Hi, a rental firm that hires small FPV drones to film crews wants a frame kit it can build up itself. It's a coaxial X8: eight motors in four over-and-under pairs, on 3-inch (76 mm) props. Reckon on 200 kits a year. The crews fly off grass and gravel, land hard and clip things nose first, so the lens must never be the foremost part. A broken arm has to change on site without opening up the body. Wiring gets chafed too, and a bared wire lying flat on the frame mustn't short to it.

Each pair pulls 7 N flat out. Flying weight is up to 480 g, and it should take landings and nose knocks at ten times that. The frame with a 6 g pilot camera in it should weigh 105 g or less. With props on, but battery, aerials and action camera off, it must drop into a case bay 220 x 220 mm and 100 mm high. Motors are 12 to 20 mm from seat to prop. The lower props should turn at least 25 mm above the ground, and every prop should miss the frame by 2.5 mm.

It has to take what they already own: motors with M2 holes on 9 or 12 mm circles; a flight controller on 16, 20 or 30.5 mm squares; two speed controllers up to 36 x 44 mm on 16 or 20 mm squares; a video transmitter, either a 33 x 31 x 15 mm box or a bare board on 16 or 20 mm squares, with two aerials on 3 mm stems; an 18 x 18 x 5 mm receiver and its T aerial with 3 mm arms; a battery up to 72 x 35 mm with a 15 mm strap; a pilot camera 14, 19 or 20 mm wide with M2 side screws, set by hand from 0 to 45 degrees; and a 35 g action camera on the usual two fingers and M5 screw.

---

**Loads to design for**

Each arm carries 7 N upward at its motor axis. A landing at ten times the flying weight is 10 × 0.48 × 9.81 = 47 N, or 12 N on each of four feet. A nose knock is the same 47 N from ahead. The case, the 105 g limit and the propeller gaps set the layout.

**Boxes in a row, rotors round them**

The transmitter could sit on top of the speed controllers. That needs 15 mm more height between the decks, and the frame, now 88 mm high, would reach 103 mm and miss the case. So the boards lie in a row between two decks 25 mm apart: controllers in the middle, transmitter at the tail, pilot camera at the nose, battery on top.

The transmitter's holder is 40.8 mm wide, which sets the track. With the rear motors 60.5 mm from the middle, the disc edge passes its side at 60.5 − 38 − 20.4 = 2.1 mm. That is too close, so I open the side there, and the nearest solid is then 4.0 mm away.

The rear arms sweep back 32° and the front arms forward 17°. With 32° and the same reach in front, the front discs would run 15 mm ahead of the level lens, where a wide lens starts to see them. At 17° they end 2 mm ahead of it. The motor diagonal is 161 mm.

**Two motors on one tip**

A motor is screwed on from behind. If two motors sat straight on the faces of one arm, each would cover the other's screws. So each motor gets its own 1.5 mm plate, is screwed to it first, and the two plates then clamp the arm's end with three M2 screws. Diagonal slots take both bolt circles. The arm is 5 mm thick and open in the middle: two screw heads of 1.3 mm pass with 2.4 mm between them, and the shaft ends share the full 5 mm beside them.

**Arms that come out with two screws**

Each arm hangs under the top deck on two M3 screws. The inner one ends in a press nut in a small clamp plate, the outer one in a standoff. Left and right roots meet round a 2.5 mm steel dowel, which sets the sweep over a base of 18.5 mm instead of the 8.5 mm between the screws. The root notch is half round, so with both screws out the arm slides away sideways and the decks stay shut. Turned over, an arm fits the other side.

The weakest section of the longer, rear arm is at the outer screw: 7 × 49.5 = 347 N·mm over (9.5 − 3.1) × 5²/6 = 26.7 mm³ gives 13 MPa.

**Sheet that doesn't conduct**

Carbon sheet is the usual answer, about seven times as stiff and five times as strong as phenolic laminate. But it conducts, and 24 motor wires run along these arms. Aluminium conducts too and is nearly twice as dense as laminate. I choose phenolic laminate for decks, arms and motor plates. It bears about 100 MPa in bending, so thrust is no trouble.

Stiffness is the price. With a modulus of 8 GPa and 30 g of motors, a rear arm rings at about 110 Hz at best, and the motors pass that as they spin up. Arms will also break in lighter crashes than carbon ones.

At 200 kits a year the sheet parts are routed, with inside corners rounded for the cutter. The dowel holes are reamed.

**A nose that hits first**

The camera hangs between two printed cheeks 20 mm apart. The lens reaches 15.4 mm from its pivot at any tilt. The cheeks reach 17 mm and the lower deck's chin 18 mm, so both lie ahead of it. Two horns of the top deck guard it from above, with a 17 mm notch between them for the raised lens.

A 0.5 mm washer and a 2.5 mm spacer on each side are meant for all three camera widths: washers inside the cheeks for 19 mm, both inside for 14 mm, both outside for 20 mm. The M2 x 8 screw always has 3 mm of thread in the camera. Its nylon patch lets the tilt be reset.

**Legs inside the lower propellers**

Legs at the arm tips would cross the lower discs, so the gear stands under the body. Vertical legs under the outer standoffs would be 37 mm apart, and with the centre of mass about 60 mm up the craft would tip at 17°. Splayed 28° they stand 71 mm apart, and it tips at about 30°.

Each side is one flat frame of 3 mm polypropylene, which bends where laminate would crack. At the screw row the bending is 12 × 27.5 × sin 28° = 155 N·mm over (21 − 3.2) × 3²/6 = 26.7 mm³, or 5.8 MPa against a yield of about 30. Printed blocks join the skids to the lower deck.

**Closed rings on the standoffs**

The transmitter cage, the aerial parts and the camera brackets have closed rings that push down over aluminium standoffs and grip between two ribs. No screws are added. All the printed parts are PA12, sintered from powder; 200 a year doesn't justify moulds. A flexible TPU print would damp better, but the camera cheeks and the action camera's prongs should hold still. Sintered PA12 is nearly as strong across its layers as along them, and its slit tubes and lugs still spring round the 3 mm aerials.

The action camera's prongs stand on an arch whose feet bear on the top deck's horns. They need an M5 x 20 button screw, which the kit brings loose: along the screw's axis only 19 mm is free between the prongs and the upper front disc, too little for a long thumb screw.

**Boards, battery and wires**

Speed controllers up to 27 x 27 mm lie fore and aft on the lower deck. Larger ones stand one above the other between those places, on a 16 or 20 mm square. The slots fore and aft are centred 16 mm from the middle, so that their inner ends make the 16 mm square; at 15 mm it would be only 14 mm long, and larger controllers would fit on 20 mm alone. Only 0.6 mm of laminate would part these ends from the holes of the 20 mm square, so necks of 1.6 mm join them, too narrow for an M2 screw to slide along.

The flight controller hangs under the top deck. One on a 16 mm square in the middle would leave only 16 − 4 = 12 mm between the nuts on its screws for the 15 mm strap. So it hangs 16 mm further forward, on the inner ends of the front slots and two holes of its own, with the windows there kept short. The strap then has 8 − 2 = 6 mm of waist ahead of the middle, with a flat of each nut turned to it, and 8 mm behind it, where the ears' rounded corners start: 14 mm in all, 1 mm short. The arm roots begin 12 mm ahead of that board's middle. A bare transmitter board has its own pattern at the tail. The receiver sits in a tilted tray on the top deck's tail.

The battery has 113 mm free between tray and action camera mount. Its strap goes round the deck's waist, between the ears that carry the 30.5 mm holes. Six motor wires run along each arm, and the pilot camera's lead goes back to the boards.

**Building it up**

The lower deck gets its board screws, standoffs and skids first. The cage and aerial parts go down the rear standoffs, then the camera with its brackets down the nose pair. The arms are built with their plates and screwed to the top deck on the dowels. That deck is lowered on and held by four root screws; action camera mount and tray follow.

**Against the brief**

Four changes called for below are not in the model yet: lighter decks and skids, a longer waist for the strap, covers on metal beside the wires, and the prong's deep collar.

- Case: met, 199 mm over the propellers, 194 mm long, 88 mm high, in a bay of 220 x 220 x 100 mm.
- Mass: missed. I estimate 110 g with the camera, 5 g over. The nose guard, the skid frames and the stout action camera mount are part of that. The screws are titanium, at a higher price: their 3.0 cm³ would weigh 3.0 × (7.85 − 4.43) = 10 g more in steel. The decks and skids must give up the rest; what they can spare at 47 N is to be worked out.
- Thrust of 7 N: the arms have ample margin on paper. The whole path, and the ringing, is to be tested.
- Propeller gap: met, 3.3 mm at the lower deck's front lobes against 2.5 mm.
- Ground clearance: met, 33 mm with the tallest motors, where 25 mm is asked.
- Landings and knocks at ten times the weight: to be tested. A harder drop on a slick floor can leave the legs bent.
- Lens never foremost: met by 1.6 mm at the cheeks, for a lens no longer than the one drawn.
- Arm change: met with the decks shut, once the battery is off the screw heads. It takes two root screws, and three at the tip to move the motors across with their wires on.
- Bared wires: met on the sheet faces; screws, posts and standoffs are still metal, and wires bared there can short. This stays open: those beside the wires need insulating covers.
- Boards, battery, aerials and motors: met in plan by the patterns and seats above, but for the strap. With a flight controller on a 16 mm square, it has 14 mm of straight waist for its 15: missed. The top deck's rear ears must start further back, by that 1 mm and some play; the board's gap to the arm roots is to be tried. In height, the studs of stacked speed controllers end 9 mm under the top deck; whether the flight controller and its screws clear them is to be worked out.
- Pilot camera: met for 14 and 19 mm, but the tilt stops don't reach a 14 mm camera. A 20 mm one has no play between the cheeks, so its fit isn't shown: the printing tolerance, and the room it calls for, are to be worked out.
- Action camera of 35 g: missed for thumb screws. The seat takes the camera only with the short button screw from the kit; its hold in a hard landing is to be tested. A thumb screw still reaches the nut, and its knob would meet the propeller. The prong needs a collar deep enough to keep it from the nut; the depth is to be worked out and tried with the crews' own thumb screws.
- 200 a year: suits routing and printing; not costed.

design.py (build123d, millimetres) builds the pieces and their assembly, and ends with product, the parts list, where each made piece names the folder of its shop programs. Its other words: bodies: what moves as one, the first standing still; joins: how the copies of a body hold; joints: a tree, each at 0 in the pose drawn; holds_by: the pair that keeps a setting, or hand, or load; stops: copies that meet at the end of a range; cables: drawn only; order: each copy with the way it comes from, and how far; show: about six seconds of the product at work; part_of: the larger machine; carries: the load of its use; yearly: how many are made in a year; spec: the ratings, loads, sizes and flows of such a product; tools: tool points with their payload. Part 1 of 2:

FILE: design.py
"""Frame kit for a coaxial eight-motor (X8) FPV drone with 3-inch propellers. x: right, y: nose, z: up."""
import math

from build123d import *


# ---- Decks
WHEELBASE = 161
BELLY = 33
DECK_T = 2
BAY = 25
ARM_T = 5
THIN_T = 1.5
FLOOR_Z = BELLY + DECK_T
ROOF_Z = FLOOR_Z + BAY
TOP_Z = ROOF_Z + DECK_T
ARM_Z = ROOF_Z - ARM_T
M2, M3 = 2, 3
M2_CLEAR, M3_CLEAR = 2.2, 3.2  # ISO 273, fine
M2_CLOSE, M3_CLOSE = 2.1, 3.1  # the screws that locate motor plates and arms
M2_PRINTED, M3_PRINTED = 2.4, 3.4  # ISO 273, medium
LEAD_IN = 0.3

# ---- Screw rows
ROOT_X, ROOT_Y = 18.5, 33
ROW_X = 10
TAIL_Y = -95
NOSE_Y = 52
EAR_R = 3.5
BODY_X = ROW_X + EAR_R
LOBE_X = 21.8
WAIST_X = 11.7
NOSE_X, TOP_END, BOTTOM_END = 12.5, 80, 86  # two horns over the camera and a chin under it take a blow on the nose
NOTCH_X, NOTCH_Y = 8.5, 68  # between the horns, for the tilted lens
CHIN_X = 14
NOSE_WINDOW = (54.5, 8, 20)  # y, width and length, under the prong mount

# ---- Board patterns: squares of 16 and 20 (M2) and 30.5 (M3)
SMALL_SQUARE, MID_SQUARE, LARGE_SQUARE = 16, 20, 30.5
# Speed controllers of up to 27 x 27 lie fore and aft; larger ones, up to 36 x 44, stand one above the other on the 16 or 20 mm square between them
ESC_Y = (-SMALL_SQUARE, SMALL_SQUARE)  # the inner ends of these slots make the 16 mm square in the middle
BOARD_NECK = 1.6  # joins that square's places to the 20 mm holes; an M2 screw can't slide through
VTX_Y = -59  # analogue transmitter on the bottom plate
BOARD_WINDOW, WINDOW_R, RIB_W = 11, 2, 3
TOP_WINDOWS = [(17, 8.5, 7.5), (-19.5, 8.5, 12.5), (-51.5, 7, 22), (-77, 7, 23)]  # y, width and length of each pair
BOTTOM_WINDOWS = [(0, 11, 13), (-37.5, 19, 18), (VTX_Y, 19, BOARD_WINDOW), (-77.5, 19, 11), (38, 19, 18), (69, 15, 25)]
TIE_HOLE_Y, TAIL_BUMP_Y = -98, -101.5

# ---- Right halves of the decks' outlines: x, y, corner radius
TAIL_END, BOARD_EAR = TAIL_Y - EAR_R, LARGE_SQUARE / 2
TOP_TAIL = [(5, TAIL_Y - 1.8, 3), (7.5, TAIL_END, 3), (BODY_X, TAIL_END, 3.4), (BODY_X, -90, 10), (WAIST_X, -83, 10), (WAIST_X, -54, 15), (14, -41, 4)]
# The battery, up to 72 x 35, lies on the top plate, on a 2 mm pad that lifts it over the screw heads. Its 15 mm strap goes round the waist between the ears,
# which keep it from sliding, and its lead is tied to the rib between the rear windows. Pad and strap come with the battery
TOP_FLANK = [(BODY_X, 9, 2), (BOARD_EAR + EAR_R, BOARD_EAR - 2.5, 3), (BOARD_EAR + EAR_R, BOARD_EAR + 2.5, 3), (BODY_X, 24.5, 2.5), (LOBE_X, ROOT_Y - 3.5, 2.5), (LOBE_X, ROOT_Y + 3.3, 1.2)]
TOP_SHOULDER = (BODY_X, 40, 4)
BOTTOM_TAIL = [(3, TAIL_BUMP_Y, 3), (6.5, TAIL_END, 2), (BODY_X, TAIL_END, 3.4)]
BOTTOM_FLANK = [(BODY_X, 15, 5), (20, 21, 4), (22, ROOT_Y + 2.5, 4), (BODY_X, ROOT_Y + 9, 5)]  # lobes over the skid blocks
NOSE = [(BODY_X, NOSE_Y + 1, 6), (NOSE_X, NOSE_Y + 4, 6)]
HORNS = [(NOSE_X, TOP_END, 1.5), (NOTCH_X, TOP_END, 1.5), (NOTCH_X, NOTCH_Y, 4)]
CHIN = [(BODY_X, NOSE_Y + 4, 6), (CHIN_X, NOSE_Y + 10, 6), (CHIN_X, BOTTOM_END, 5)]

# ---- Arms. They hang under the top plate; a motor stands on each tip and another hangs under it
ARM_W = 7.5
ROOT_W, ROOT_FLARE = 9.5, 10  # the root widens round its screws, under the top plate
BUTT_W, BUTT_X, BUTT_R = 6.5, 0.03, 0.3  # a left and a right root meet round a dowel, which sets their sweep
DOWEL_D, DOWEL_L, DOWEL_TIGHT, DOWEL_SLIP = 2.5, 8, 2.48, 2.55  # ISO 2338 m6, in a hole of the top plate that is reamed H7
REAR_SWEEP, FRONT_SWEEP = -32, 17
REAR_REACH = 49.5


def polar(length, angle):
    return Vector(length, 0).rotate(Axis.Z, angle)


REAR_MOTOR = Vector(ROOT_X, -ROOT_Y) + polar(REAR_REACH, REAR_SWEEP)
SPAN = Vector(ROOT_X + REAR_MOTOR.X, ROOT_Y - REAR_MOTOR.Y).rotate(Axis.Z, -FRONT_SWEEP)
FRONT_REACH = math.sqrt(WHEELBASE**2 - SPAN.Y**2) - SPAN.X  # closes the motor diagonal
FRONT_MOTOR = Vector(ROOT_X, ROOT_Y) + polar(FRONT_REACH, FRONT_SWEEP)

# ---- Arm tips, about the motor axis, x outward
MOTOR_CIRCLES = (9, 12)  # M2 bolt circles of 13xx to 15xx motors
SHAFT_D = 5
HEAD_ROOM_W, HEAD_ROOM_R = 4.2, 2.5  # room for the motor screws' heads and the shaft clips
TIP_SCREWS = [(14.3, 0), (-20.5, 4.4), (-20.5, -4.4)]
WIRE_HOLE_X, WIRE_HOLE_D = -8, 2.7
TIP_OUTLINE = [(16.9, 3, 0.5), (3.2, 9, 1.5), (0.4, 6.4, 2.5), (-5, 9.6, 4), (-11.8, 3.9, 4), (-17.3, 4.4, 2), (-18.9, 6.9, 2), (-22.9, 6.9, 2)]
TIP_NECK = (-23.4, ARM_W / 2, 1.2)
CRESCENT = [(10.4, 0, 2.5), (13, 3, 0.8), (8.4, 4.9, 0.8), (7.4, 0, 9)]
TIP_WINDOW = [(11.6, 3.2, 1.2), (7.8, 4.6, 1.2)]  # in the arm, behind the crescent
TIP_SLOT_X, TIP_SLOT_L, TIP_SLOT_W = -12.3, 13, 3.6  # lightens the arm between its motor plates
POST_AF, POST_H = 4, 5
CLAMP_W = 9.5
PRESS_NUT_HOLE, PRESS_NUT_KNURL, PRESS_NUT_SHANK, PRESS_NUT_D, PRESS_NUT_H = 4.2, 4.3, 1.4, 5.6, 1.5  # the knurl at its mean diameter

# ---- Standoffs and the sleeves on them
STANDOFF_D, STANDOFF_CHAMFER = 6, 0.3
SLIM_D = 5  # the four front standoffs
SLEEVE_D, RING_D = 8.4, 8.8
SLEEVE_PLAY, GRIP = 0.3, 0.15
GRIP_L, GRIP_RAMP, GRIP_ARC = 4, 1, 30

# ---- Cage for a digital video transmitter, which lies on the bottom plate between the keels and four stops, under a sprung pad
VTX_W, VTX_L, VTX_H, VTX_PLAY = 33, 31, 15, 0.3
VTX_STOP_X, VTX_STOP_T, VTX_STOP_LEAD = 12, 1.6, 0.8
VTX_PAD_W, VTX_PRESS = 8, 0.6  # the transmitter bends the cross bar up by this much
CAGE_TAB_W, CAGE_TAB_L = 6, 3  # reaches up to the rear clamp plate
CAGE_W, CAGE_H, CAGE_WALL, CAGE_R = 40.8, 17.5, 1.3, 1.8
CAGE_REAR, CAGE_FRONT = -80.5, -37
CAGE_WINDOW_W, CAGE_SILL, CAGE_RAIL = 30, 5.6, 2.4
CAGE_BAR_Y, CAGE_BAR_W = -61, 2
CAGE_BAY_L, CAGE_HAUNCH = 26, 4  # open sides, where the lower propellers pass
CAGE_KEEL_W, CAGE_KEEL_H = 1.8, 4  # set in from the sides
CAGE_KEEL_X = (VTX_W + VTX_PLAY + CAGE_KEEL_W) / 2
CAGE_RING_D, CAGE_RING_H = 9.4, 4.6
STRAP_W, STRAP_T, STRAP_END = 3.4, 2.4, (12, -95.5)

# ---- Aerial hanger and holder
HANGER_T, HANGER_BAR_W = 3, 5
LUG_W, LUG_L, LUG_H, LUG_GAP = 3.8, 8.5, 12.4, 4.8
LUG_BLEND, LUG_TOP_R, LUG_END_R = 3, 2, 3.6
RELIEF_D, RELIEF_UP = 3.3, 3.9  # a slit and a relief hole over each eye part the lug into two springy jaws
AERIAL_D = 3  # the stems of the video aerials and the arms of the radio's T aerial
AERIAL_GRIP, LUG_MOUTH = AERIAL_D - 0.2, AERIAL_D - 0.4  # the slit tubes and eyes spring open round them
HOLDER_H, WEB_T, WEB_GAP, WEB_BLEND = 18.2, 2.4, 5.4, 1
HOLDER_TAB_W = 5  # ahead of each standoff, up to the top plate
TUBE_D, TUBE_ROOT_D, TUBE_MOUTH, TUBE_SLIT = 6.8, 5.4, 3.4, 1.4
MAST_Y, MAST_Z, MAST_LEAN, MAST_L = -10.5, 24.2, 37, 21
MAST_DEPTH, MAST_SLIT_L, GUSSET_W, GUSSET_L, GUSSET_Z = 11, 16, 4.6, 4.8, 8
STUB_Z, STUB_L, STUB_DROOP, STUB_COLLAR = 6, 10.5, 9, 3
PAD_W, PAD_L, PAD_RAMP, STUB_PAD = 1.2, 0.6, 1.2, 7.5  # a stem slides in its bore, between two pads where the slit tube is springiest
HANGER_Z = FLOOR_Z + STRAP_T
HOLDER_Z = HANGER_Z + HANGER_T

# ---- Tray for a satellite receiver of 18 x 18 x 5, which a cable tie holds in
TRAY_W, TRAY_H, TRAY_WALL, TRAY_FLOOR, TRAY_R = 21, 6.5, 1.25, 1.5, 1.8
TRAY_TILT, TRAY_Y, TRAY_Z = 22, 5.5, 4.8
TRAY_FOOT_T, TRAY_EDGE_R, TRAY_NECK_W, TRAY_NECK_L, TRAY_NECK_Y = 3, 0.6, 8, 6, -1.8
TRAY_FOOT = [(4, -2.5, 6), (8, -3.7, 4), (13.7, -3.7, 3.6), (13.7, 3.7, 3.6), (8, 3.7, 4), (5, 3, 6)]
TRAY_SADDLE_W = 16  # a wedge under the floor
TRAY_SLOT_W, TRAY_SLOT_L, TRAY_LINTEL = 7.5, 14, 2.8
TRAY_RIB_L, TRAY_RIB_OUT, TRAY_RIB_H = 16, 1, 2  # on the outside of the lintel
TRAY_CLIP_L, TRAY_CLIP_OUT, TRAY_CLIP_R, TRAY_GROOVE_X, TRAY_GROOVE_R = 8.5, 2, 1.2, 12.9, 2.3

# ---- Action camera mount: GoPro fingers, the middle one 3 thick, all 15 round. They take an ISO 7380 M5 x 20; a thumb screw's knob would reach the front propeller
MOUNT_T, MOUNT_SEAT, MOUNT_REAR, MOUNT_TIE, MOUNT_GAP = 4.4, 3.2, 43, 2.5, 5
FOOT_X, FOOT_END, FOOT_TOE = NOTCH_X, 77, 1.5
ARCH_Y, ARCH_H, ARCH_WALL, ARCH_R = 65, 8.3, 1.5, 4.5
ARCH_INNER_R = 4
ARCH_GUSSET = 2
PRONG_D, PRONG_Z, PRONG_ROOT_Z, PRONGS_W = 15, 18.4, 8.8, 18
PRONG_MID, PRONG_SLOT = 3, 3.2
MOUNT_BASE, MOUNT_EAR_R = [(9.5, MOUNT_REAR, 3), (NOSE_X, NOSE_Y - 5, 4)], 3.9
PRONG_HOLE, M5_NUT_AF, M5_NUT_H = 5.3, 8, 2.5  # ISO 4035
NUT_POCKET_AF, NUT_POCKET_DEEP, NUT_GRIP_AF, NUT_RIB_D = 8.2, 2.7, 7.7, 2  # three crush ribs keep the nut in

# ---- Pilot camera, 19 mm micro size, between two cheeks that stand ahead of its lens at every tilt
CAMERA_W, CAMERA_BACK, CAMERA_FRONT, CAMERA_TAP = 19, 6, 4, 4
LENS_D, LENS_L, BARREL_D = 14, 10, 12
CAMERA_Y, CAMERA_Z = 68, FLOOR_Z + BAY / 2
CAMERA_TILT, CAMERA_TILT_MAX, CAMERA_GRAMS = 15, 45, 6
PLUG_W, PLUG_L, PLUG_H, PLUG_PITCH, PLUG_Y, LEAD_D = 5.5, 4, 3.2, 1.25, 26.5, 1.4  # three-way, 1.25 pitch
CHEEK_X, CHEEK_T, CHEEK_R, STOP_W, STOP_H = 10, 2, 17, 2, 16.5
CHEEK_WINDOW_R, CHEEK_WINDOW_W, CHEEK_WINDOW_ARC = 9.2, 7, 70  # leads a blow round the camera's screw
EYE_D, EYE_H = 7.8, 5  # two rings on the standoff, one at each deck
TENON_Y, TENON_L, TENON_H, TENON_PLAY = 70, 4, 1.8, 0.2  # each cheek stands in a slot in the chin
# The same screws take three widths: washers inside the cheeks for 19 mm, washers and spacers inside for 14 mm, both outside for 20 mm
WASHER_D, WASHER_T, SPACER_D, SPACER_L = 7, CHEEK_X - CAMERA_W / 2, 4, 2.5

# ---- Landing gear: each skid is a closed frame of a rail, two legs and a runner
SKID_T, SKID_X, SPLAY = 3, 35.4, 28
LEG_H, LEG_SCREW_H, RAIL_H = 33, 27.5, 8.5
LEG_OFFSET, SEAT_END = 10, 5.5  # the skid screws lie toward the middle, clear of the lower propellers
LEG_TOP_W, LEG_FOOT_W, LEG_RAKE, LEG_SHOULDER_H = 21, 6.5, 2, 26  # the legs widen with their bending moment
RUNNER_H, RUNNER_REAR, RUNNER_FRONT, TOE_H = 4.8, -61, 54, 8.2
TOE_L, TOE_RAMP, HEEL_RAMP = 3.5, 9, 3
BLOCK_W, BLOCK_H = 9, 12.4
BLOCK_FLOOR, BLOCK_WALL, BLOCK_HEEL, HEAD_BORE = 2, 2.8, 3, 6.4
LEG_Y = (LEG_OFFSET - ROOT_Y, ROOT_Y - LEG_OFFSET)

# ---- The kit's one pack of board hardware, set up for two speed controllers
DAMPER_D, DAMPER_H, DAMPER_WAIST, BOARD_T, M2_NUT_H, STACK = 4.4, 6, 3, 1.6, 1.6, 2

BASE = (Align.CENTER, Align.CENTER, Align.MIN)
SIDES = (-1, 1)
ROOT_POINTS = [(s * ROOT_X, y) for y in (-ROOT_Y, ROOT_Y) for s in SIDES]
INNER_POINTS = [(s * ROW_X, y) for y in (-ROOT_Y, ROOT_Y) for s in SIDES]
END_POINTS = [(s * ROW_X, y) for y in (TAIL_Y, NOSE_Y) for s in SIDES]
BOARD_POINTS = [(s * MID_SQUARE / 2, t * MID_SQUARE / 2) for t in SIDES for s in SIDES]
DOWEL_POINTS = [(0, s * ROOT_Y) for s in SIDES]
PAIR = [(-ROW_X, 0), (ROW_X, 0)]


# ---------------------------------------------------------------- sketches
def outline(corners):
    """A polygon of (x, y, radius) corners."""
    area = sum(a[0] * b[1] - b[0] * a[1] for a, b in zip(corners, corners[1:] + corners[:1]))
    with BuildSketch() as sketch:
        Polygon(*[c[:2] for c in corners[:: 1 if area > 0 else -1]], align=None)
        for x, y, radius in corners:
            if radius:
                fillet(sketch.vertices().sort_by_distance((x, y, 0))[0], radius)
    return sketch.sketch


def about_y(half):
    return half + [(-x, y, r) for x, y, r in reversed(half) if x]


def about_x(half):
    return half + [(x, -y, r) for x, y, r in reversed(half) if y]


def cross_slots(inner, outer, width):
    """Four diagonal slots between two bolt circles."""
    with BuildSketch() as sketch:
        with PolarLocations((inner + outer) / 4, 4, start_angle=45):
            SlotCenterToCenter((outer - inner) / 2, width)
    return sketch.sketch


def board_pattern():
    """Slots for the 16 and 20 mm squares, round a window."""
    with BuildSketch() as sketch:
        add(cross_slots(SMALL_SQUARE * math.sqrt(2), MID_SQUARE * math.sqrt(2), M2_CLEAR))
        RectangleRounded(BOARD_WINDOW, BOARD_WINDOW, WINDOW_R)
    return sketch.sketch


def sleeve_bore(height, standoff=STANDOFF_D):
    """The bore of a ring or sleeve: a lead-in at each end, and two ribs, fore and aft, that grip the standoff; a long sleeve has them at both ends."""
    r, crest, length = (standoff + SLEEVE_PLAY) / 2, (standoff - GRIP) / 2, min(height, GRIP_L)
    with BuildPart() as rib:
        with BuildSketch(Plane.XZ):
            Polygon((r + 2 * LEAD_IN, 0), (r + 2 * LEAD_IN, length), (r + LEAD_IN / 2, length), (crest, length - GRIP_RAMP), (crest, GRIP_RAMP), (r + LEAD_IN / 2, 0), align=None)
        revolve(axis=Axis.Z, revolution_arc=GRIP_ARC)
    with BuildPart() as bore:
        with BuildSketch(Plane.XZ):
            Polygon((0, 0), (r + LEAD_IN, 0), (r, LEAD_IN), (r, height - LEAD_IN), (r + LEAD_IN, height), (0, height), align=None)
        revolve(axis=Axis.Z)
        for z in (0, height - length) if height > 2 * length else (0,):
            with Locations((0, 0, z)), PolarLocations(0, 2, start_angle=90 - GRIP_ARC / 2):
                add(rib.part, mode=Mode.SUBTRACT)
    return bore.part


def aerial_pad():
    """A pad on the wall of an aerial's bore, with a ramp at each end: x from the axis, y along it."""
    wall, crest, length = TUBE_MOUTH / 2, AERIAL_GRIP / 2, PAD_L + 2 * PAD_RAMP
    return outline([(wall + LEAD_IN, 0, 0), (wall, 0, 0), (crest, PAD_RAMP, 0), (crest, PAD_RAMP + PAD_L, 0), (wall, length, 0), (wall + LEAD_IN, length, 0)])


def fore_and_aft(half):
    """A flank from the rear root to the front root."""
    return [(x, -y, r) for x, y, r in reversed(half)] + half


# ---------------------------------------------------------------- routed plates
def make_top_plate():
    with BuildPart() as plate:
        extrude(outline(about_y(TOP_TAIL + fore_and_aft(TOP_FLANK) + [TOP_SHOULDER] + NOSE + HORNS)), amount=DECK_T)
        with BuildSketch():
            add(board_pattern())
            for y, width, length in TOP_WINDOWS:
                with Locations((0, y)), GridLocations(width + RIB_W, 0, 2, 1):
                    RectangleRounded(width, length, WINDOW_R)
            with Locations((0, NOSE_WINDOW[0])):
                RectangleRounded(*NOSE_WINDOW[1:], WINDOW_R)
        extrude(amount=DECK_T, mode=Mode.SUBTRACT)
        with Locations(*ROOT_POINTS, *INNER_POINTS):
            Hole(M3_CLOSE / 2)
        with Locations(*DOWEL_POINTS):
            Hole(DOWEL_TIGHT / 2)
        with Locations(*END_POINTS):
            Hole(M3_CLEAR / 2)
        with Locations(*[(s * SMALL_SQUARE / 2, 1.5 * SMALL_SQUARE) for s in SIDES]):
            Hole(M2_CLEAR / 2)  # with the front slots' inner ends, a 16 mm square for a flight controller ahead of the strap
        with GridLocations(LARGE_SQUARE, LARGE_SQUARE, 2, 2):
            Hole(M3_CLEAR / 2)
    return plate.part


def make_bottom_plate():
    with BuildPart() as plate:
        extrude(outline(about_y(BOTTOM_TAIL + fore_and_aft(BOTTOM_FLANK) + CHIN)), amount=DECK_T)
        with BuildSketch():
            with Locations(*[(0, y) for y in (*ESC_Y, VTX_Y)]):
                add(board_pattern())
            add(cross_slots(SMALL_SQUARE * math.sqrt(2), MID_SQUARE * math.sqrt(2), BOARD_NECK))
            for y, width, length in BOTTOM_WINDOWS:
                with Locations((0, y)):
                    RectangleRounded(width, length, WINDOW_R)
            with Locations((0, TENON_Y)), GridLocations(2 * CHEEK_X + CHEEK_T, 0, 2, 1):
                SlotCenterToCenter(TENON_L - CHEEK_T + TENON_PLAY, CHEEK_T + TENON_PLAY, rotation=90)
        extrude(amount=DECK_T, mode=Mode.SUBTRACT)
        with Locations(*ROOT_POINTS, *END_POINTS):
            Hole(M3_CLEAR / 2)
        with Locations((0, TIE_HOLE_Y), *BOARD_POINTS):
            Hole(M2_CLEAR / 2)
    return plate.part


def arm(reach, sweep):
    """Tip, beam and a root that turns square to the body and ends on its middle. The left arm is the right one turned over."""
    outer, side, butt = Vector(-reach, 0), polar(ROOT_W / 2, 90 - sweep), polar(BUTT_W / 2, 90 - sweep)
    inner, end, dowel = (outer - polar(ROOT_X - x, -sweep) for x in (ROW_X, BUTT_X, 0))
    knee = Vector(ROOT_W / 2 * math.tan(math.radians(sweep / 2)), ROOT_W / 2)
    flare, beam = outer + Vector(ROOT_FLARE, 0), Vector(0, ARM_W / 2)
    root = [(p.X, p.Y, r) for p, r in ((flare + beam, 10), (outer + knee, 5), (inner + side, 10), (end + butt, BUTT_R),
                                      (end - butt, BUTT_R), (inner - side, 10), (outer - knee, 5), (flare - beam, 10))]
    tip = TIP_OUTLINE + [TIP_NECK]
    with BuildPart() as part:
        with BuildSketch() as blank:
            add(outline(tip + root + [(x, -y, r) for x, y, r in reversed(tip)]))
            with Locations(dowel):
                Circle(DOWEL_SLIP / 2, mode=Mode.SUBTRACT)
            fillet([v for v in blank.vertices() if (Vector(v) - dowel).length < DOWEL_D], BUTT_R)
        extrude(amount=ARM_T)
        with BuildSketch() as room:
            for angle in (45, -45):
                SlotCenterToCenter(MOTOR_CIRCLES[1], HEAD_ROOM_W, rotation=angle)
            fillet([v for v in room.vertices() if Vector(v).length < HEAD_ROOM_W], HEAD_ROOM_R)
        extrude(amount=ARM_T, mode=Mode.SUBTRACT)
        extrude(outline(about_x(TIP_WINDOW)), amount=ARM_T, mode=Mode.SUBTRACT)
        with Locations(*TIP_SCREWS):
            Hole(M2_CLOSE / 2)
        with BuildSketch(), Locations((TIP_SLOT_X, 0)):
            SlotOverall(TIP_SLOT_L, TIP_SLOT_W)
        extrude(amount=ARM_T, mode=Mode.SUBTRACT)
        with Locations(outer, inner):
            Hole(M3_CLOSE / 2)
    return part.part


def make_rear_arm():
    return arm(REAR_REACH, REAR_SWEEP)


def make_front_arm():
    return arm(FRONT_REACH, FRONT_SWEEP)


def make_motor_plate():
    with BuildPart() as plate:
        extrude(outline(about_x(TIP_OUTLINE)), amount=THIN_T)
        extrude(cross_slots(*MOTOR_CIRCLES, M2_CLEAR), amount=THIN_T, mode=Mode.SUBTRACT)
        extrude(outline(about_x(CRESCENT)), amount=THIN_T, mode=Mode.SUBTRACT)
        Hole(SHAFT_D / 2)
        with Locations(*TIP_SCREWS):
            Hole(M2_CLOSE / 2)
        with Locations((WIRE_HOLE_X, 0)):
            Hole(WIRE_HOLE_D / 2)
    return plate.part


def make_clamp_plate():
    # ties a left and a right root together and carries their press nuts
    with BuildPart() as plate:
        with BuildSketch() as blank:
            Rectangle(2 * ROW_X, BUTT_W)
            with Locations(*PAIR):
                Circle(CLAMP_W / 2)
            fillet([v for v in blank.vertices() if abs(v.Y) > BUTT_W / 4], CLAMP_W / 2)
        extrude(amount=THIN_T)
        with Locations(*PAIR):
            Hole(PRESS_NUT_HOLE / 2)
        Hole(DOWEL_SLIP / 2)
    return plate.part


# ---------------------------------------------------------------- landing gear
def make_skid():
    """Lies flat: x along the body, y up the legs."""
    rear, front, under_rail = -ROOT_Y - BLOCK_W / 2, LEG_Y[1] + SEAT_END, LEG_H - RAIL_H
    corners = [(RUNNER_REAR, 0, 1), (RUNNER_FRONT, 0, 3), (RUNNER_FRONT, TOE_H, 1), (RUNNER_FRONT - TOE_L, TOE_H, 2), (RUNNER_FRONT - TOE_L - TOE_RAMP, RUNNER_H, 6),
               (front + LEG_RAKE, RUNNER_H, 5), (front, LEG_H, 2), (-front, LEG_H, 2), (rear, LEG_SHOULDER_H, 4), (rear - LEG_RAKE, RUNNER_H, 5),
               (RUNNER_REAR + TOE_L + HEEL_RAMP, RUNNER_H, 2), (RUNNER_REAR + TOE_L, TOE_H, 1.5), (RUNNER_REAR, TOE_H, 1)]
    window = [(rear - LEG_RAKE + LEG_FOOT_W, RUNNER_H, 3), (front + LEG_RAKE - LEG_FOOT_W, RUNNER_H, 3), (front - LEG_TOP_W, under_rail, 8), (rear + LEG_TOP_W, under_rail, 8)]
    with BuildPart() as skid:
        extrude(outline(corners), amount=SKID_T)
        extrude(outline(window), amount=SKID_T, mode=Mode.SUBTRACT)
        with Locations(*[(y, LEG_SCREW_H) for y in LEG_Y]):
            Hole(M3_CLEAR / 2)
    return skid.part


def skid_plane(side, zero=Vector()):
    """The skid's inner face: x along the body, z outward."""
    a = math.radians(SPLAY)
    return Plane(origin=Vector(side * SKID_X, 0, 0) - zero, x_dir=(0, side, 0), z_dir=(side * math.cos(a), 0, math.sin(a)))


def skid_block(side):
    """A wedge under a front root standoff, with a slanted seat and a shoulder for the skid's rail. Turned round, it serves at the rear of the other side.
    Origin on the standoff's axis, at the belly."""
    face, cosine = skid_plane(1, Vector(ROOT_X, 0, BELLY)), math.cos(math.radians(SPLAY))
    point = lambda up, out=0: face.from_local_coords((0, up, out))
    foot, shoulder = point((BELLY - BLOCK_H) / cosine), point(LEG_H)
    lip = point(LEG_H, (EAR_R - shoulder.X) / cosine)
    wedge = [(-BLOCK_W / 2, 0, 0), (-BLOCK_W / 2, -BLOCK_H, 0), (foot.X, foot.Z, 0), (shoulder.X, shoulder.Z, 0), (shoulder.X, 0, 0)]
    screw = Plane(origin=face.from_local_coords((-LEG_OFFSET, LEG_SCREW_H, -BLOCK_WALL)), z_dir=face.z_dir)
    with BuildPart() as block:
        with BuildSketch(Plane.XZ.offset(-BLOCK_W / 2)):
            add(outline(wedge))
        extrude(amount=BLOCK_W / 2 + LEG_OFFSET + SEAT_END)
        with BuildSketch(Plane.XZ.offset(BLOCK_W / 2)):
            Polygon((-BLOCK_W / 2, -2 * BLOCK_FLOOR), (-BLOCK_W / 2, -BLOCK_H), (foot.X - BLOCK_HEEL, -BLOCK_H), align=None)
        extrude(amount=LEG_OFFSET + SEAT_END, mode=Mode.SUBTRACT)
        with BuildSketch(Plane.XZ):
            Polygon((shoulder.X, shoulder.Z), (lip.X, lip.Z), (EAR_R, 0), (shoulder.X, 0), align=None)
        extrude(amount=LEG_OFFSET + SEAT_END)
        with BuildSketch():
            Circle(EAR_R)
        extrude(amount=-BLOCK_FLOOR)
        with BuildSketch(Plane.XY.offset(-BLOCK_FLOOR)), Locations((BLOCK_W / 2, 0)):
            SlotCenterToCenter(BLOCK_W, HEAD_BORE)
        extrude(amount=-BLOCK_H, mode=Mode.SUBTRACT)
        Hole(M3_PRINTED / 2)
        with BuildSketch(screw):
            Circle(M3_PRINTED / 2)
        extrude(amount=2 * BLOCK_WALL, mode=Mode.SUBTRACT)
        with BuildSketch(screw):
            Circle(HEAD_BORE / 2)
        extrude(amount=-BLOCK_H, mode=Mode.SUBTRACT)
        if side < 0:
            mirror(about=Plane.YZ, mode=Mode.REPLACE)
    return block.part


def make_right_skid_block():
    return skid_block(1)


def make_left_skid_block():
    return skid_block(-1)


# ---------------------------------------------------------------- printed
def make_cage():
    """A hood over the video transmitter, on the rear root standoffs and strapped to the tail standoffs."""
    length, middle = CAGE_FRONT - CAGE_REAR, (CAGE_FRONT + CAGE_REAR) / 2
    window_h, stop, headroom = CAGE_H - CAGE_SILL - CAGE_RAIL, (VTX_L + VTX_PLAY) / 2, ARM_Z - THIN_T - FLOOR_Z
    tails, roots = END_POINTS[:2], ROOT_POINTS[:2]
    with BuildPart() as cage:
        with BuildSketch():
            for side in SIDES:
                with BuildLine() as strap:
                    Line((side * (CAGE_W - STRAP_W) / 2, CAGE_REAR + CAGE_WALL / 2), (side * STRAP_END[0], STRAP_END[1]))
                SlotArc(strap.line.edge(), STRAP_W)
            with Locations(*tails):
                Circle(RING_D / 2)
        extrude(amount=STRAP_T)
        with BuildSketch(), Locations(*roots):
            Circle(CAGE_RING_D / 2)
        extrude(amount=CAGE_RING_H)
        with BuildSketch(), Locations((0, middle)):
            RectangleRounded(CAGE_W, length, CAGE_R)
        extrude(amount=CAGE_H)
        with BuildSketch(), Locations((0, middle)):
            RectangleRounded(CAGE_W - 2 * CAGE_WALL, length - 2 * CAGE_WALL, CAGE_R - CAGE_WALL)
        extrude(amount=CAGE_H, mode=Mode.SUBTRACT)
        with Locations((0, middle, CAGE_SILL)):
            Box(CAGE_WINDOW_W, length + 1, window_h, align=BASE, mode=Mode.SUBTRACT)
        with BuildSketch(Plane.YZ), Locations((middle, 0)):
            add(outline(about_y([(CAGE_BAY_L / 2, 0, 0), (CAGE_BAY_L / 2, CAGE_H - CAGE_RAIL - CAGE_HAUNCH, 0), (CAGE_BAY_L / 2 - CAGE_HAUNCH, CAGE_H - CAGE_RAIL, 0)])))
        extrude(amount=CAGE_W, both=True, mode=Mode.SUBTRACT)
        with Locations((0, middle)), GridLocations(2 * CAGE_KEEL_X, 0, 2, 1):
            Box(CAGE_KEEL_W, length - CAGE_WALL, CAGE_KEEL_H, align=BASE)
        with Locations((0, CAGE_BAR_Y, CAGE_H - CAGE_RAIL)):
            Box(CAGE_W - CAGE_WALL, CAGE_BAR_W, CAGE_RAIL, align=BASE)
        with BuildSketch(Plane.XZ.offset(-CAGE_BAR_Y)), Locations((0, VTX_H - VTX_PRESS)):
            add(outline(about_y([(VTX_PAD_W / 2, 0, 0), (VTX_PAD_W, CAGE_H - CAGE_RAIL - VTX_H + VTX_PRESS, 0)])))
        extrude(amount=CAGE_BAR_W / 2, both=True)
        with BuildSketch(*[Plane.YZ.offset(s * VTX_STOP_X) for s in SIDES]), Locations((middle, 0)):
            for s in SIDES:
                add(outline([(s * y, z, 0) for y, z in ((stop + VTX_STOP_LEAD, 0), (length / 2, 0), (length / 2, CAGE_SILL), (stop, CAGE_SILL), (stop, VTX_STOP_LEAD))]))
        extrude(amount=VTX_STOP_T / 2, both=True)
        with BuildSketch(Plane.YZ), Locations((CAGE_FRONT - CAGE_WALL, 0)):
            Polygon((0, CAGE_H - CAGE_RAIL), (CAGE_WALL, CAGE_H - CAGE_RAIL), (CAGE_TAB_L, CAGE_H), (CAGE_TAB_L, headroom), (0, headroom), align=None)
        extrude(amount=CAGE_TAB_W / 2, both=True)
        with Locations(*tails):
            add(sleeve_bore(STRAP_T), mode=Mode.SUBTRACT)
        with Locations(*roots):
            add(sleeve_bore(CAGE_RING_H), mode=Mode.SUBTRACT)
    return cage.part


def make_aerial_hanger():
    """Two rings and a bar, with two lugs between whose jaws the radio's T aerial snaps from below."""
    lug_y, eye_z = -LUG_GAP - LUG_L / 2, HANGER_T - LUG_H + LUG_L / 2
    with BuildPart() as hanger:
        with BuildSketch() as plan:
            with Locations(*PAIR):
                Circle(RING_D / 2)
                Rectangle(LUG_W, -lug_y, align=(Align.CENTER, Align.MAX))
            fillet([v for v in plan.vertices() if -RING_D / 2 < v.Y < -HANGER_BAR_W / 2], LUG_BLEND)
            Rectangle(2 * ROW_X, HANGER_BAR_W)
        extrude(amount=HANGER_T)
        with BuildSketch(*[Plane.YZ.offset(x) for x, _ in PAIR]):
            add(outline([(-LUG_GAP, HANGER_T, 0), (-LUG_GAP - LUG_L, HANGER_T, LUG_TOP_R), (-LUG_GAP - LUG_L, HANGER_T - LUG_H, LUG_END_R), (-LUG_GAP, HANGER_T - LUG_H, LUG_END_R)]))
            with Locations((lug_y, eye_z)):
                Circle(AERIAL_GRIP / 2, mode=Mode.SUBTRACT)
                add(outline(about_y([(LUG_MOUTH / 2, 0, 0), (LUG_MOUTH / 2, -AERIAL_D / 2, 0), (TUBE_MOUTH / 2, -LUG_L / 2, 0)])), mode=Mode.SUBTRACT)
        extrude(amount=LUG_W / 2, both=True)
        with BuildSketch(*[Plane.YZ.offset(x) for x, _ in PAIR]), Locations((lug_y, eye_z)):
            Rectangle(TUBE_SLIT, RELIEF_UP, align=(Align.CENTER, Align.MIN))
            with Locations((0, RELIEF_UP)):
                Circle(RELIEF_D / 2)
        extrude(amount=LUG_W / 2, both=True, mode=Mode.SUBTRACT)
        with Locations(*PAIR):
            add(sleeve_bore(HANGER_T), mode=Mode.SUBTRACT)
    return hanger.part


def make_aerial_holder():
    """Two sleeves and a web, with a leaning mast and a short, slightly drooping tube for the video aerials. Two tabs under the top plate keep the tail's rings down."""
    lean, droop = math.radians(MAST_LEAN), math.radians(STUB_DROOP)
    mast = Plane(origin=(0, MAST_Y, MAST_Z), x_dir=(1, 0, 0), z_dir=(0, -math.sin(lean), math.cos(lean)))
    stub = Plane(origin=(0, -STUB_L, STUB_Z), x_dir=(1, 0, 0), z_dir=(0, math.cos(droop), math.sin(droop)))
    with BuildPart() as tubes:
        with Locations(mast.offset(-MAST_L)):
            Cone(TUBE_ROOT_D / 2, TUBE_D / 2, MAST_L, align=BASE)
        with Locations(stub):
            Cylinder(TUBE_D / 2, STUB_L + WEB_T, align=BASE)
        split(bisect_by=Plane.XZ.offset(-WEB_T / 2), keep=Keep.TOP)
        with BuildSketch(Plane.YZ):
            Polygon((0, GUSSET_Z), (0, HOLDER_H), (-GUSSET_L, HOLDER_H), (-GUSSET_L, GUSSET_Z), align=None)
        extrude(amount=GUSSET_W / 2, both=True)
    with BuildPart() as holder:
        with BuildSketch() as plan:
            Rectangle(2 * ROW_X, WEB_T)
            with Locations(*PAIR):
                Circle(SLEEVE_D / 2)
            fillet([v for v in plan.vertices() if abs(v.X) < ROW_X and abs(v.Y) > WEB_T / 4], WEB_BLEND)
        extrude(amount=ROOF_Z - HOLDER_Z)
        Box(2 * ROW_X - SLEEVE_D - LEAD_IN, SLEEVE_D, WEB_GAP, align=BASE, mode=Mode.SUBTRACT)
        with BuildSketch(Plane.XY.offset(HOLDER_H)):
            Rectangle(4 * ROW_X, 2 * SLEEVE_D)
            with Locations(*PAIR):
                Rectangle(HOLDER_TAB_W, SLEEVE_D / 2 + LEAD_IN, align=(Align.CENTER, Align.MIN), mode=Mode.SUBTRACT)
        extrude(amount=BAY, mode=Mode.SUBTRACT)
        with Locations(*PAIR):
            add(sleeve_bore(HOLDER_H), mode=Mode.SUBTRACT)
            with Locations((0, 0, HOLDER_H)):
                Cylinder(STANDOFF_D / 2 + SLEEVE_PLAY, BAY, align=BASE, mode=Mode.SUBTRACT)
        add(tubes.part)
        with BuildSketch(mast):
            Circle(TUBE_MOUTH / 2)
        extrude(amount=-MAST_DEPTH, mode=Mode.SUBTRACT)
        with BuildSketch(mast):
            Rectangle(TUBE_SLIT, TUBE_D, align=(Align.CENTER, Align.MIN))  # the coaxial lead goes in through this slit, then the stem is pushed down the tube
        extrude(amount=-MAST_SLIT_L, mode=Mode.SUBTRACT)
        with BuildSketch(stub):
            Circle(TUBE_MOUTH / 2)
        extrude(amount=STUB_L + 2 * WEB_T, mode=Mode.SUBTRACT)
        with BuildSketch(stub.offset(STUB_COLLAR)):
            Rectangle(TUBE_SLIT, TUBE_D, align=(Align.CENTER, Align.MIN))
        extrude(amount=STUB_L + WEB_T, mode=Mode.SUBTRACT)
        with BuildSketch(*[Plane(origin=tube.origin, x_dir=(s, 0, 0), z_dir=tube.y_dir * s) for tube in (mast, stub.offset(STUB_PAD)) for s in SIDES]):
            add(aerial_pad())
        extrude(amount=PAD_W / 2, both=True)
    return holder.part


def make_tray():
    """A foot under the two tail screws, a neck and the tilted tray, with a groove for the cable tie on each side."""
    tilt = math.radians(TRAY_TILT)
    centre = Vector(0, TRAY_Y + TRAY_W / 2 * math.cos(tilt), TRAY_Z + TRAY_W / 2 * math.sin(tilt))
    floor = Plane(origin=centre, x_dir=(1, 0, 0), z_dir=(0, -math.sin(tilt), math.cos(tilt)))
    neck_end, neck_top, pocket = TRAY_Y + TRAY_NECK_L, TRAY_Z + TRAY_FLOOR / 3, TRAY_W - 2 * TRAY_WALL
    with BuildPart() as tray:
        extrude(outline(about_y(TRAY_FOOT)), amount=TRAY_FOOT_T)
        fillet(tray.faces().sort_by(Axis.Z)[-1].edges(), TRAY_EDGE_R)
        with BuildSketch(Plane.YZ):
            Polygon((TRAY_NECK_Y, 0), (neck_end, 0), (neck_end, neck_top + TRAY_NECK_L * math.tan(tilt)), (TRAY_Y, neck_top), (TRAY_NECK_Y, TRAY_FOOT_T), align=None)
        extrude(amount=TRAY_NECK_W / 2, both=True)
        with BuildSketch(Plane.YZ):
            Polygon((TRAY_Y, TRAY_Z), (neck_end, TRAY_Z), (neck_end, neck_top + TRAY_NECK_L * math.tan(tilt)), (TRAY_Y, neck_top), align=None)
        extrude(amount=TRAY_SADDLE_W / 2, both=True)
        with BuildSketch(floor):
            RectangleRounded(TRAY_W, TRAY_W, TRAY_R)
            RectangleRounded(TRAY_W + 2 * TRAY_CLIP_OUT, TRAY_CLIP_L, TRAY_CLIP_R)
            with GridLocations(2 * TRAY_GROOVE_X, 0, 2, 1):
                Circle(TRAY_GROOVE_R, mode=Mode.SUBTRACT)
        extrude(amount=TRAY_H)
        with BuildSketch(floor.offset(TRAY_FLOOR)):
            RectangleRounded(pocket, pocket, TRAY_R - TRAY_WALL)
        extrude(amount=TRAY_H, mode=Mode.SUBTRACT)
        chamfer(tray.faces().filter_by(floor).sort_by(Axis(centre, floor.z_dir))[-1].inner_wires()[0].edges(), LEAD_IN)
        with BuildSketch(floor.offset(TRAY_H - TRAY_LINTEL)), Locations((0, TRAY_W / 2)):
            Rectangle(TRAY_SLOT_W, TRAY_SLOT_L, align=(Align.CENTER, Align.MAX))
        extrude(amount=-TRAY_H, mode=Mode.SUBTRACT)
        with BuildSketch(floor.offset(TRAY_H - TRAY_LINTEL)), Locations((0, TRAY_W / 2)):
            Trapezoid(TRAY_RIB_L, TRAY_RIB_OUT, 30, align=(Align.CENTER, Align.MIN))
        extrude(amount=TRAY_RIB_H)
        with Locations(*PAIR):
            Hole(M3_PRINTED / 2)
    return tray.part


def make_prong_mount():
    """A base under the two nose screws, with two feet that bear on the top plate's horns; an arch; three prongs, one with a captive nut."""
    rear, front = ARCH_Y - PRONG_D / 2, ARCH_Y + PRONG_D / 2
    pocket = Plane.YZ.offset(PRONGS_W / 2).shift_origin((PRONGS_W / 2, ARCH_Y, PRONG_Z))
    with BuildPart() as mount:
        with BuildSketch(Plane.XZ.offset(-FOOT_END)):
            add(outline(about_y([(NOSE_X, 0, 0), (NOSE_X, ARCH_H, ARCH_R)])))
            add(outline(about_y([(NOSE_X - ARCH_WALL, 0, 0), (NOSE_X - ARCH_WALL, ARCH_H - ARCH_WALL, ARCH_INNER_R)])), mode=Mode.SUBTRACT)
        extrude(amount=FOOT_END - rear + ARCH_GUSSET)
        with BuildSketch(Plane.YZ):
            add(outline([(rear - ARCH_GUSSET, 0, 0), (FOOT_END, 0, 0), (FOOT_END, FOOT_TOE, 0), (front, ARCH_H, 0), (rear, ARCH_H, 0), (rear - ARCH_GUSSET, MOUNT_T, 0)]))
        extrude(amount=NOSE_X, both=True, mode=Mode.INTERSECT)
        with BuildSketch(*[Plane.YZ.offset(s * (FOOT_X + NOSE_X) / 2) for s in SIDES]):
            Polygon((rear, 0), (FOOT_END, 0), (FOOT_END, FOOT_TOE), (front, MOUNT_T / 2), (rear + ARCH_GUSSET, MOUNT_T), (rear, MOUNT_T), align=None)
        extrude(amount=(NOSE_X - FOOT_X) / 2, both=True)
        extrude(outline(about_y(MOUNT_BASE + [(NOSE_X, rear + ARCH_GUSSET, 0), (FOOT_X, rear + ARCH_GUSSET, 0), (MOUNT_GAP / 2, rear - ARCH_GUSSET, 2), (MOUNT_GAP / 2, MOUNT_REAR + MOUNT_TIE, 2)])), amount=MOUNT_T)
        with BuildSketch(), Locations(*END_POINTS[2:]):
            Circle(MOUNT_EAR_R)
        extrude(amount=MOUNT_SEAT)
        with BuildSketch(Plane.YZ), Locations((ARCH_Y, PRONG_Z)):
            Circle(PRONG_D / 2)
            Rectangle(PRONG_D, PRONG_Z - ARCH_H + ARCH_WALL / 2, align=(Align.CENTER, Align.MAX))
            Circle(PRONG_HOLE / 2, mode=Mode.SUBTRACT)
        extrude(amount=PRONGS_W / 2, both=True)
        with Locations((0, ARCH_Y, PRONG_ROOT_Z)), GridLocations(PRONG_MID + PRONG_SLOT, 0, 2, 1):
            Box(PRONG_SLOT, 2 * PRONG_D, 2 * PRONG_D, align=BASE, mode=Mode.SUBTRACT)
        with BuildSketch(pocket):
            RegularPolygon(NUT_POCKET_AF / 2, 6, major_radius=False, rotation=30)
            with PolarLocations((NUT_GRIP_AF + NUT_RIB_D) / 2, 3):
                Circle(NUT_RIB_D / 2, mode=Mode.SUBTRACT)
        extrude(amount=-NUT_POCKET_DEEP, mode=Mode.SUBTRACT)
        with BuildSketch(pocket.offset(-LEAD_IN)):
            RegularPolygon(NUT_POCKET_AF / 2, 6, major_radius=False, rotation=30)
        extrude(amount=LEAD_IN, mode=Mode.SUBTRACT)
        with BuildSketch(Plane.XY.offset(MOUNT_SEAT)), Locations((0, NOSE_Y)), GridLocations(2 * ROW_X + EAR_R, 0, 2, 1):
            SlotCenterToCenter(EAR_R, HEAD_BORE)
        extrude(amount=MOUNT_T, mode=Mode.SUBTRACT)
        with Locations(*END_POINTS[2:]):
            Hole(M3_PRINTED / 2)
    return mount.part


def camera_bracket(side):
    """Two rings on a nose standoff; a cheek from deck to deck, which carries the camera's side screw and guards the lens; a ridge that ends the tilt both ways."""
    pivot_y, pivot_z, face = CAMERA_Y - NOSE_Y, CAMERA_Z - FLOOR_Z, CHEEK_X - ROW_X
    ridge_y = pivot_y - CAMERA_BACK
    ridge_z = pivot_z - CAMERA_BACK * math.tan(math.radians(CAMERA_TILT_MAX / 2))
    ridge_top = ridge_y - (STOP_H - ridge_z) * math.tan(math.radians(CAMERA_TILT_MAX))
    with BuildPart() as bracket:
        with BuildSketch(Plane.YZ.offset(face)):
            with Locations((pivot_y, pivot_z)):
                Circle(CHEEK_R)
                Rectangle(pivot_y, BAY, align=(Align.MAX, Align.CENTER))
            Rectangle(pivot_y + CHEEK_R, BAY, align=Align.MIN, mode=Mode.INTERSECT)
            with BuildLine() as bow:
                CenterArc((pivot_y, pivot_z), CHEEK_WINDOW_R, -CHEEK_WINDOW_ARC / 2, CHEEK_WINDOW_ARC)
            SlotArc(bow.line.edge(), CHEEK_WINDOW_W, mode=Mode.SUBTRACT)
            with Locations((pivot_y, pivot_z)):
                Circle(M2_PRINTED / 2, mode=Mode.SUBTRACT)
        extrude(amount=CHEEK_T)
        with BuildSketch(Plane.YZ.offset(face)):
            Polygon((ridge_y - STOP_W, 0), (ridge_y, 0), (ridge_y, ridge_z), (ridge_top, STOP_H), (ridge_top, STOP_H - 1.5 * STOP_W), (ridge_y - STOP_W, ridge_z - STOP_W / 2), align=None)
        extrude(amount=-STOP_W)
        with BuildSketch(), Locations((face + CHEEK_T / 2, TENON_Y - NOSE_Y)):
            SlotOverall(TENON_L, CHEEK_T, rotation=90)
        extrude(amount=-TENON_H)
        chamfer(bracket.faces().sort_by(Axis.Z)[0].edges(), LEAD_IN)
        with Locations((0, 0, 0), (0, 0, BAY - EYE_H)):
            Cylinder(EYE_D / 2, EYE_H, align=BASE)
        add(sleeve_bore(BAY, SLIM_D), mode=Mode.SUBTRACT)
        if side < 0:
            mirror(about=Plane.YZ, mode=Mode.REPLACE)
    return bracket.part


def make_right_camera_bracket():
    return camera_bracket(1)


def make_left_camera_bracket():
    return camera_bracket(-1)


# ---------------------------------------------------------------- bought
def make_button_screw(d, length):
    """ISO 7380."""
    head, height, rim, flat, key = {M2: (3.5, 1.3, 0.45, 1.8, 1.3), M3: (5.7, 1.65, 0.25, 2.4, 2)}[d]
    with BuildPart() as screw:
        with BuildSketch(Plane.XZ):
            with BuildLine():
                Polyline((flat / 2, height), (0, height), (0, -length), (0.38 * d, -length), (d / 2, 0.12 * d - length), (d / 2, 0), (head / 2, 0), (head / 2, rim))
                RadiusArc((head / 2, rim), (flat / 2, height), -(1.1 if d == M2 else 2.6))
            make_face()
        revolve(axis=Axis.Z)
        with BuildSketch(Plane.XY.offset(height)):
            RegularPolygon(key / 2, 6, major_radius=False)
        extrude(amount=-0.6 * height, mode=Mode.SUBTRACT)
    return screw.part


def make_hexagon(d, across_flats, height, chamfered=True):
    """A nut or a threaded post."""
    with BuildPart() as nut:
        with BuildSketch():
            RegularPolygon(across_flats / 2, 6, major_radius=False)
            Circle(d / 2, mode=Mode.SUBTRACT)
        extrude(amount=height)
        if chamfered:
            r, c = across_flats / 2, 0.06 * across_flats
            with BuildSketch(Plane.XZ):
                Polygon((0, 0), (r - 0.01, 0), (1.2 * r, c), (1.2 * r, height - c), (r - 0.01, height), (0, height), align=None)
            revolve(axis=Axis.Z, mode=Mode.INTERSECT)
    return nut.part


def make_standoff(diameter, length):
    with BuildPart() as post:
        Cylinder(diameter / 2, length, align=BASE)
        chamfer(post.edges().filter_by(GeomType.CIRCLE), STANDOFF_CHAMFER)
        Hole(M3 / 2)
    return post.part


def make_press_nut():
    with BuildPart() as nut:
        Cylinder(PRESS_NUT_D / 2, PRESS_NUT_H, align=BASE)
        with Locations((0, 0, -PRESS_NUT_SHANK)):
            Cylinder(PRESS_NUT_KNURL / 2, PRESS_NUT_SHANK, align=BASE)
        chamfer(nut.faces().sort_by(Axis.Z)[0].edges(), LEAD_IN)
        Hole(M3 / 2)
    return nut.part


def make_dowel():
    with BuildPart() as dowel:
        Cylinder(DOWEL_D / 2, DOWEL_L, align=BASE)
        chamfer(dowel.edges().filter_by(GeomType.CIRCLE), DOWEL_D / 10)
    return dowel.part


def make_spacer(diameter, length):
    """A washer or a plain spacer for an M2 screw."""
    with BuildPart() as spacer:
        Cylinder(diameter / 2, length, align=BASE)
        Hole(M2_CLEAR / 2)
    return spacer.part

def make_damper():
    with BuildPart() as damper:
        Cylinder(DAMPER_D / 2, DAMPER_H, align=BASE)
        fillet(damper.edges().filter_by(GeomType.CIRCLE), 0.4)
        with BuildSketch(Plane.XY.offset(DAMPER_H / 2)):
            Circle(DAMPER_D)
            Circle(DAMPER_WAIST / 2, mode=Mode.SUBTRACT)
        extrude(amount=BOARD_T / 2, both=True, mode=Mode.SUBTRACT)
        Hole(M2 / 2)
    return damper.part


def make_pilot_camera():
    """Origin on the side screws' axis, the lens along y."""
    ahead = Plane.XZ.reverse()
    with BuildPart() as camera:
        with BuildSketch(ahead.offset(-CAMERA_BACK)):
            RectangleRounded(CAMERA_W, CAMERA_W, 1.5)
        extrude(amount=CAMERA_BACK + CAMERA_FRONT)
        with Locations(ahead.offset(CAMERA_FRONT)):
            Cylinder(BARREL_D / 2, LENS_L, align=BASE)
        with Locations(ahead.offset(CAMERA_FRONT + LENS_L / 2)):
            Cylinder(LENS_D / 2, LENS_L / 2, align=BASE)
        chamfer(camera.faces().sort_by(Axis.Y)[-1].edges(), 0.6)
        with Locations(ahead.offset(CAMERA_FRONT + LENS_L - 0.6)):
            Cone(LENS_D / 4, LENS_D / 3, 0.6, align=BASE, mode=Mode.SUBTRACT)
        with Locations(Plane.YZ.offset(CAMERA_W / 2 - CAMERA_TAP), Plane.YZ.reverse().offset(CAMERA_W / 2 - CAMERA_TAP)):
            Cylinder(M2 / 2, CAMERA_TAP, align=BASE, mode=Mode.SUBTRACT)
        with Locations((0, -CAMERA_BACK, 0)):
            Box(PLUG_W + 1, PLUG_L / 2, PLUG_H, align=(Align.CENTER, Align.MAX, Align.CENTER))  # socket
    return camera.part


def make_plug():
    with BuildPart() as plug:
        Box(PLUG_W, PLUG_L, PLUG_H - 0.5, align=BASE)
        Box(PLUG_W / 2, PLUG_L / 2, PLUG_H, align=BASE)  # key
        with Locations((0, -PLUG_L / 2, PLUG_H / 2)), GridLocations(PLUG_PITCH, 0, 3, 1):
            Box(0.6, PLUG_L, 0.6, mode=Mode.SUBTRACT)
    return plug.part


# ---------------------------------------------------------------- places
OVER = Rot(0, 180, 0)
MOTORS = [(REAR_MOTOR, REAR_SWEEP), (FRONT_MOTOR, FRONT_SWEEP)]
TIPS = [Pos(s * m.X, m.Y, ARM_Z) * Rot(0, 0, a if s > 0 else 180 - a) for m, a in MOTORS for s in SIDES]
ARMS = [tip if k % 2 else tip * Pos(0, 0, ARM_T) * Rot(180, 0, 0) for k, tip in enumerate(TIPS)]
LEG_BOLTS = [skid_plane(s).location * Pos(s * y, LEG_SCREW_H) for y in LEG_Y for s in SIDES]
BLOCKS = {s: [Pos(-s * ROOT_X, -ROOT_Y, BELLY) * Rot(0, 0, 180), Pos(s * ROOT_X, ROOT_Y, BELLY)] for s in SIDES}
CAMERA_AT = Pos(0, CAMERA_Y, CAMERA_Z) * Rot(CAMERA_TILT, 0, 0)
CAMERA_SIDES = [CAMERA_AT * Rot(0, s * 90, 0) for s in SIDES]
LOOK = Vector(0, 1, 0).rotate(Axis.X, CAMERA_TILT)
SOCKET = CAMERA_AT.position - LOOK * (CAMERA_BACK + PLUG_L / 2)

if __name__ == "__main__":
    rear_arm, front_arm, motor_plate, clamp_plate, skid = make_rear_arm(), make_front_arm(), make_motor_plate(), make_clamp_plate(), make_skid()
    left_block, right_block = make_left_skid_block(), make_right_skid_block()
    root_standoff, end_standoff, front_standoff, nose_standoff = (make_standoff(d, length) for d in (STANDOFF_D, SLIM_D) for length in (BAY - ARM_T, BAY))
    m2x8, m2x12, m2x18 = (make_button_screw(M2, length) for length in (8, 12, 18))
    m3x6, m3x8, m3x10, m3x12 = (make_button_screw(M3, length) for length in (6, 8, 10, 12))
    post, m3_nut, m2_nut = make_hexagon(M2, POST_AF, POST_H, False), make_hexagon(M3, 5.5, 1.5), make_hexagon(M2, 4, M2_NUT_H)
    press_nut, dowel, damper, washer, spacer = make_press_nut(), make_dowel(), make_damper(), make_spacer(WASHER_D, WASHER_T), make_spacer(SPACER_D, SPACER_L)
    assembly = Compound(children=[
        Pos(0, 0, BELLY) * make_bottom_plate(),  # Bottom plate-1
        Pos(0, 0, ROOF_Z) * make_top_plate(),  # Top plate-1
        *[place * rear_arm for place in ARMS[:2]],  # Rear arm
        *[place * front_arm for place in ARMS[2:]],  # Front arm
        *[tip * Pos(0, 0, z) * motor_plate for z in (ARM_T, -THIN_T) for tip in TIPS],  # Motor plate
        *[tip * Pos(*p, ARM_T + THIN_T) * m2x12 for tip in TIPS for p in TIP_SCREWS],  # Tip screw
        *[tip * Pos(*p, -THIN_T - POST_H) * post for tip in TIPS for p in TIP_SCREWS],  # Tip post
        *[Pos(0, s * ROOT_Y, ARM_Z - THIN_T) * clamp_plate for s in SIDES],  # Clamp plate
        *[Pos(*p, ARM_Z - THIN_T) * OVER * press_nut for p in INNER_POINTS],  # Press nut
        *[Pos(*p, TOP_Z - DOWEL_L) * dowel for p in DOWEL_POINTS],  # Root dowel
        *[Pos(*p, FLOOR_Z) * root_standoff for p in ROOT_POINTS[:2]],  # Root standoff
        *[Pos(*p, FLOOR_Z) * end_standoff for p in END_POINTS[:2]],  # End standoff
        *[Pos(*p, FLOOR_Z) * front_standoff for p in ROOT_POINTS[2:]],  # Front standoff
        *[Pos(*p, FLOOR_Z) * nose_standoff for p in END_POINTS[2:]],  # Nose standoff
        *[Pos(*p, TOP_Z) * m3x12 for p in ROOT_POINTS],  # Root screw
        *[Pos(*p, TOP_Z) * m3x10 for p in INNER_POINTS],  # Clamp screw
        *[Pos(*p, TOP_Z + TRAY_FOOT_T) * m3x10 for p in END_POINTS[:2]],  # Tail screw
        *[Pos(*p, TOP_Z + MOUNT_SEAT) * m3x10 for p in END_POINTS[2:]],  # Nose screw
        *[Pos(*p, BELLY) * OVER * m3x6 for p in END_POINTS],  # Belly screw
        *[place * left_block for place in BLOCKS[-1]],  # Left skid block
        *[place * right_block for place in BLOCKS[1]],  # Right skid block
        *[Pos(*p, BELLY - BLOCK_FLOOR) * OVER * m3x8 for p in ROOT_POINTS],  # Block screw
        skid_plane(-1).location * Pos(0, 0, SKID_T) * OVER * skid,  # Skid-1
        skid_plane(1).location * skid,  # Skid-2
        *[place * Pos(0, 0, -BLOCK_WALL) * OVER * m3x8 for place in LEG_BOLTS],  # Skid screw
        *[place * Pos(0, 0, SKID_T) * Rot(0, 0, 30) * m3_nut for place in LEG_BOLTS],  # Skid nut
        Pos(0, 0, FLOOR_Z) * make_cage(),  # Cage-1
        Pos(0, TAIL_Y, HANGER_Z) * make_aerial_hanger(),  # Aerial hanger-1
        Pos(0, TAIL_Y, HOLDER_Z) * make_aerial_holder(),  # Aerial holder-1
        Pos(0, TAIL_Y, TOP_Z) * make_tray(),  # Tray-1
        Pos(0, 0, TOP_Z) * make_prong_mount(),  # Prong mount-1
        Pos(PRONGS_W / 2 - NUT_POCKET_DEEP, ARCH_Y, TOP_Z + PRONG_Z) * Rot(0, 90, 0) * make_hexagon(5, M5_NUT_AF, M5_NUT_H),  # Prong nut-1
        Pos(-ROW_X, NOSE_Y, FLOOR_Z) * make_left_camera_bracket(),  # Left camera bracket-1
        Pos(ROW_X, NOSE_Y, FLOOR_Z) * make_right_camera_bracket(),  # Right camera bracket-1
        CAMERA_AT * make_pilot_camera(),  # Pilot camera-1
        Pos(0, PLUG_Y, FLOOR_Z) * make_plug(),  # Lead plug-1
        *[place * Pos(0, 0, CAMERA_W / 2) * washer for place in CAMERA_SIDES],  # Camera washer
        *[place * Pos(0, 0, CHEEK_X + CHEEK_T) * spacer for place in CAMERA_SIDES],  # Camera spacer
        *[place * Pos(0, 0, CHEEK_X + CHEEK_T + SPACER_L) * m2x8 for place in CAMERA_SIDES],  # Camera screw
        *[Pos(*p, BELLY) * OVER * m2x18 for p in BOARD_POINTS],  # Board screw
        *[Pos(*p, FLOOR_Z) * m2_nut for p in BOARD_POINTS],  # Stud nut
        *[Pos(*p, FLOOR_Z + M2_NUT_H + k * DAMPER_H) * damper for k in range(STACK) for p in BOARD_POINTS],  # Damper
        *[Pos(*p, FLOOR_Z + M2_NUT_H + STACK * DAMPER_H) * m2_nut for p in BOARD_POINTS],  # Board nut
    ])


def copies(piece, *numbers):
    return [f"{piece}-{n}" for n in numbers]


def carbon(folder):
    return {"folder": folder, "material": "phenolic laminate", "finish": "#2b2b2d plastic"}


def printed(folder, colour):
    return {"folder": folder, "material": "PA12", "finish": f"{colour} plastic"}


def m2_screw(length, lock):
    return {"bought": f"button head screw M2x{length}, ISO 7380 form{lock}", "material": TITANIUM,
            "threads": [{"male": True, "d": M2, "pitch": 0.4, "from": [0, 0, 0], "to": [0, 0, -length]}]}


def m3_screw(length):
    return {"bought": f"ISO7380 M3x{length}{LOCKED}", "material": TITANIUM}


def tapped(d, pitch, start, end):
    return {"male": False, "d": d, "pitch": pitch, "from": start, "to": end}


def standoff(diameter, length):
    return {"bought": f"round aluminium standoff, {diameter} x {length}, knurled in the middle, tapped M3 through", "material": "aluminium 6061-T6", "finish": "#141414 anodised",
            "threads": [tapped(M3, 0.5, [0, 0, 0], [0, 0, length])]}


def nylon(name):
    return {"bought": name, "material": "PA6", "finish": f"{BLACK} plastic"}


def put(names, way=None, travel=30):
    return {"put": names} if way is None else {"put": names, "from": list(way), "travel": travel}


UP, DOWN = (0, 0, 1), (0, 0, -1)
LOCKED = " with thread lock patch"
TITANIUM = "titanium Ti-6Al-4V"
ORANGE, BLACK = "#ff7a0a", "#161616"
NYLON_NUT = nylon("nylon nut M2, ISO 4032 form") | {"threads": [tapped(M2, 0.4, [0, 0, M2_NUT_H], [0, 0, 0])]}
ARM_COPIES = copies("Rear arm", 1, 2) + copies("Front arm", 1, 2)
ALL4 = range(1, 5)


def arm_group(k):
    three = range(3 * k + 1, 3 * k + 4)
    return {"group": f"arm {k + 1}", "steps": [
        put([ARM_COPIES[k]]), put(copies("Motor plate", k + 1), UP), put(copies("Motor plate", k + 5), DOWN),
        put(copies("Tip screw", *three), UP), put(copies("Tip post", *three), DOWN)]}


def clamp_group(k):
    return {"group": f"clamp {k}", "steps": [put(copies("Clamp plate", k)), put(copies("Press nut", 2 * k - 1, 2 * k), DOWN)]}
